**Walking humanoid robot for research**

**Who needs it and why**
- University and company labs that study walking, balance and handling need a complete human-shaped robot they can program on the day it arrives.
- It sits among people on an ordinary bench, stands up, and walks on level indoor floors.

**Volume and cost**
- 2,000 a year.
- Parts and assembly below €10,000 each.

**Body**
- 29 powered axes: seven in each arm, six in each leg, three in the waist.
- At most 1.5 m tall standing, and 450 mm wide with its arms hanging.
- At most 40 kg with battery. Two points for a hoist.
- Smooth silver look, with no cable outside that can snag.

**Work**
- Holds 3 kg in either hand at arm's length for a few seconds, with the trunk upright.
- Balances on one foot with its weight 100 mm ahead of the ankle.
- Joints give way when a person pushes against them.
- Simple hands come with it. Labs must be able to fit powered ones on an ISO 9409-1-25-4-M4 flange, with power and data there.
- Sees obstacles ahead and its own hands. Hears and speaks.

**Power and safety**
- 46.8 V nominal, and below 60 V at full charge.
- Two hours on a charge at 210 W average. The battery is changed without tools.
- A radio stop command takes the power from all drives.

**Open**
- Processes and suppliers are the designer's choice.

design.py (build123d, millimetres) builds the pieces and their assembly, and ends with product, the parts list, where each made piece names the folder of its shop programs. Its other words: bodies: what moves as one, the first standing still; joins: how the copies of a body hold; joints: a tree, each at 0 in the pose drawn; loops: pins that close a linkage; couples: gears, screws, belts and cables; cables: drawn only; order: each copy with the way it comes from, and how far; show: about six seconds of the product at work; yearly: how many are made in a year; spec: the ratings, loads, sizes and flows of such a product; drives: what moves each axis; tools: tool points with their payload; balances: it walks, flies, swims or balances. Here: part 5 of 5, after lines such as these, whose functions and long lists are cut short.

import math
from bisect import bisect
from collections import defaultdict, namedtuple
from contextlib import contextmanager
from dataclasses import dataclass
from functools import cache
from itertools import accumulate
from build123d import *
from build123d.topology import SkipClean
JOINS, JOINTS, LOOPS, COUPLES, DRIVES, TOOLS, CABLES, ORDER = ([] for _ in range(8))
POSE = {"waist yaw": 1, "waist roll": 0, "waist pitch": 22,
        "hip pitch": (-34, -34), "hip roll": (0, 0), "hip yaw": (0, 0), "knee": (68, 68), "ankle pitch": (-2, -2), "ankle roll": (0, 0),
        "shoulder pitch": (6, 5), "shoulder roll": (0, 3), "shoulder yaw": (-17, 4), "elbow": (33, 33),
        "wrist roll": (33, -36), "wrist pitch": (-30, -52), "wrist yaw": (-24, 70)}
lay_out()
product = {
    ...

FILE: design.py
    # Rails: pack 46.8 V (54 V charged), 4.5 A on average, by the battery socket to the main board's 40 A fuse. The controller shares out 40 A at most, and keeps each branch
    # within its fuse. A bridge draws only its motor's power from the bus: the winding's current (large 22 A rated, 69 peak; medium 9, 23; small 1.4, 3) stays in the drive.
    #   Drive bus, pack voltage, behind the bus switch: the pack's button opens it at once. The remote's stop command makes the robot crouch, and starts a timer on the
    #   main board, independent of the controller, that opens it after a fixed delay. The robot then goes limp. There are no brakes.
    #   Its branches, each with a fuse of its own on the main board: left leg, right leg and waist yaw, 15 A each, on cores of 2.5 mm2 (17 A), Mega-Fit contacts (23 A)
    #   and in the legs XT30 plugs (15 A); each arm and each waist tilt drive, 10 A, 1 mm2; the outlet behind the neck, 5 A.
    #   12 V 1 A for lidar and head fan, and 5 V 5 A for computer, camera, microphones, speaker and both blowers (19.7 W), from the main board's converters.
    # Each motor, its thermistor and both its encoders end on the round board of their own drive; knee and pelvis fans and the inertial sensor plug into the nearest large board.
    # Bus and RS-485 run in flat cables from board to board, with a row of terminals for each cable and a keyed plug on the way; the last board's terminator is bridged:
    #   each leg's plug in the pelvis - hip pitch - hip roll - hip yaw - knee - upper and lower ankle,
    #   main board - shoulder pitch - roll - yaw - elbow - wrist roll - pitch - yaw - tool socket, and main board - each waist tilt drive.
    # A loom of single cores runs from the main board through the waist to the waist yaw drive and to each leg's plug; RS-485 goes main board - waist yaw - both legs' plugs.
    # The remote's commands, WiFi and Bluetooth come in by the antenna in the back shell, whose lead plugs into the main board.
    "cables": CABLES,
    "order": ORDER,
    "show": [
        {"move": {"left shoulder pitch": -35, "left shoulder yaw": 30, "left elbow": -25, "left wrist pitch": 20}, "seconds": 0.8},
        {"move": {"right shoulder pitch": -75, "right shoulder roll": -35, "right shoulder yaw": -15, "right elbow": -45, "right wrist yaw": -60, "right wrist roll": -50,
                  "waist yaw": -20, "waist pitch": 6, "left shoulder roll": 20, "left wrist roll": -70, "left wrist yaw": 25}, "seconds": 1.2},
        {"move": {"right shoulder yaw": 20, "right wrist pitch": 30, "waist roll": 6, "left hip pitch": -20, "left knee": -60, "left ankle pitch": 20, "left hip yaw": 15, "left hip roll": 10, "left ankle roll": 8}, "seconds": 1},
        {"move": {"right shoulder yaw": -25, "right wrist pitch": -30, "waist yaw": 20, "waist roll": -6, "left hip pitch": 0, "left knee": 0, "left ankle pitch": 0, "left hip yaw": 0, "left hip roll": 0, "left ankle roll": 0,
                  "right hip pitch": -20, "right knee": -60, "right ankle pitch": -42, "right hip yaw": -15, "right hip roll": -10, "right ankle roll": -4}, "seconds": 1.2},
        {"move": {name: 0 for name in ("waist yaw", "waist roll", "waist pitch", *(f"right {kind}" for kind in POSE if "waist" not in kind))}, "seconds": 1.2},
        {"move": {f"left {kind}": 0 for kind in POSE if "waist" not in kind}, "seconds": 0.8},
    ],
    "spec": {"grams": 35000, "volts": 46.8, "watts": 210, "run_hours": 2},
}
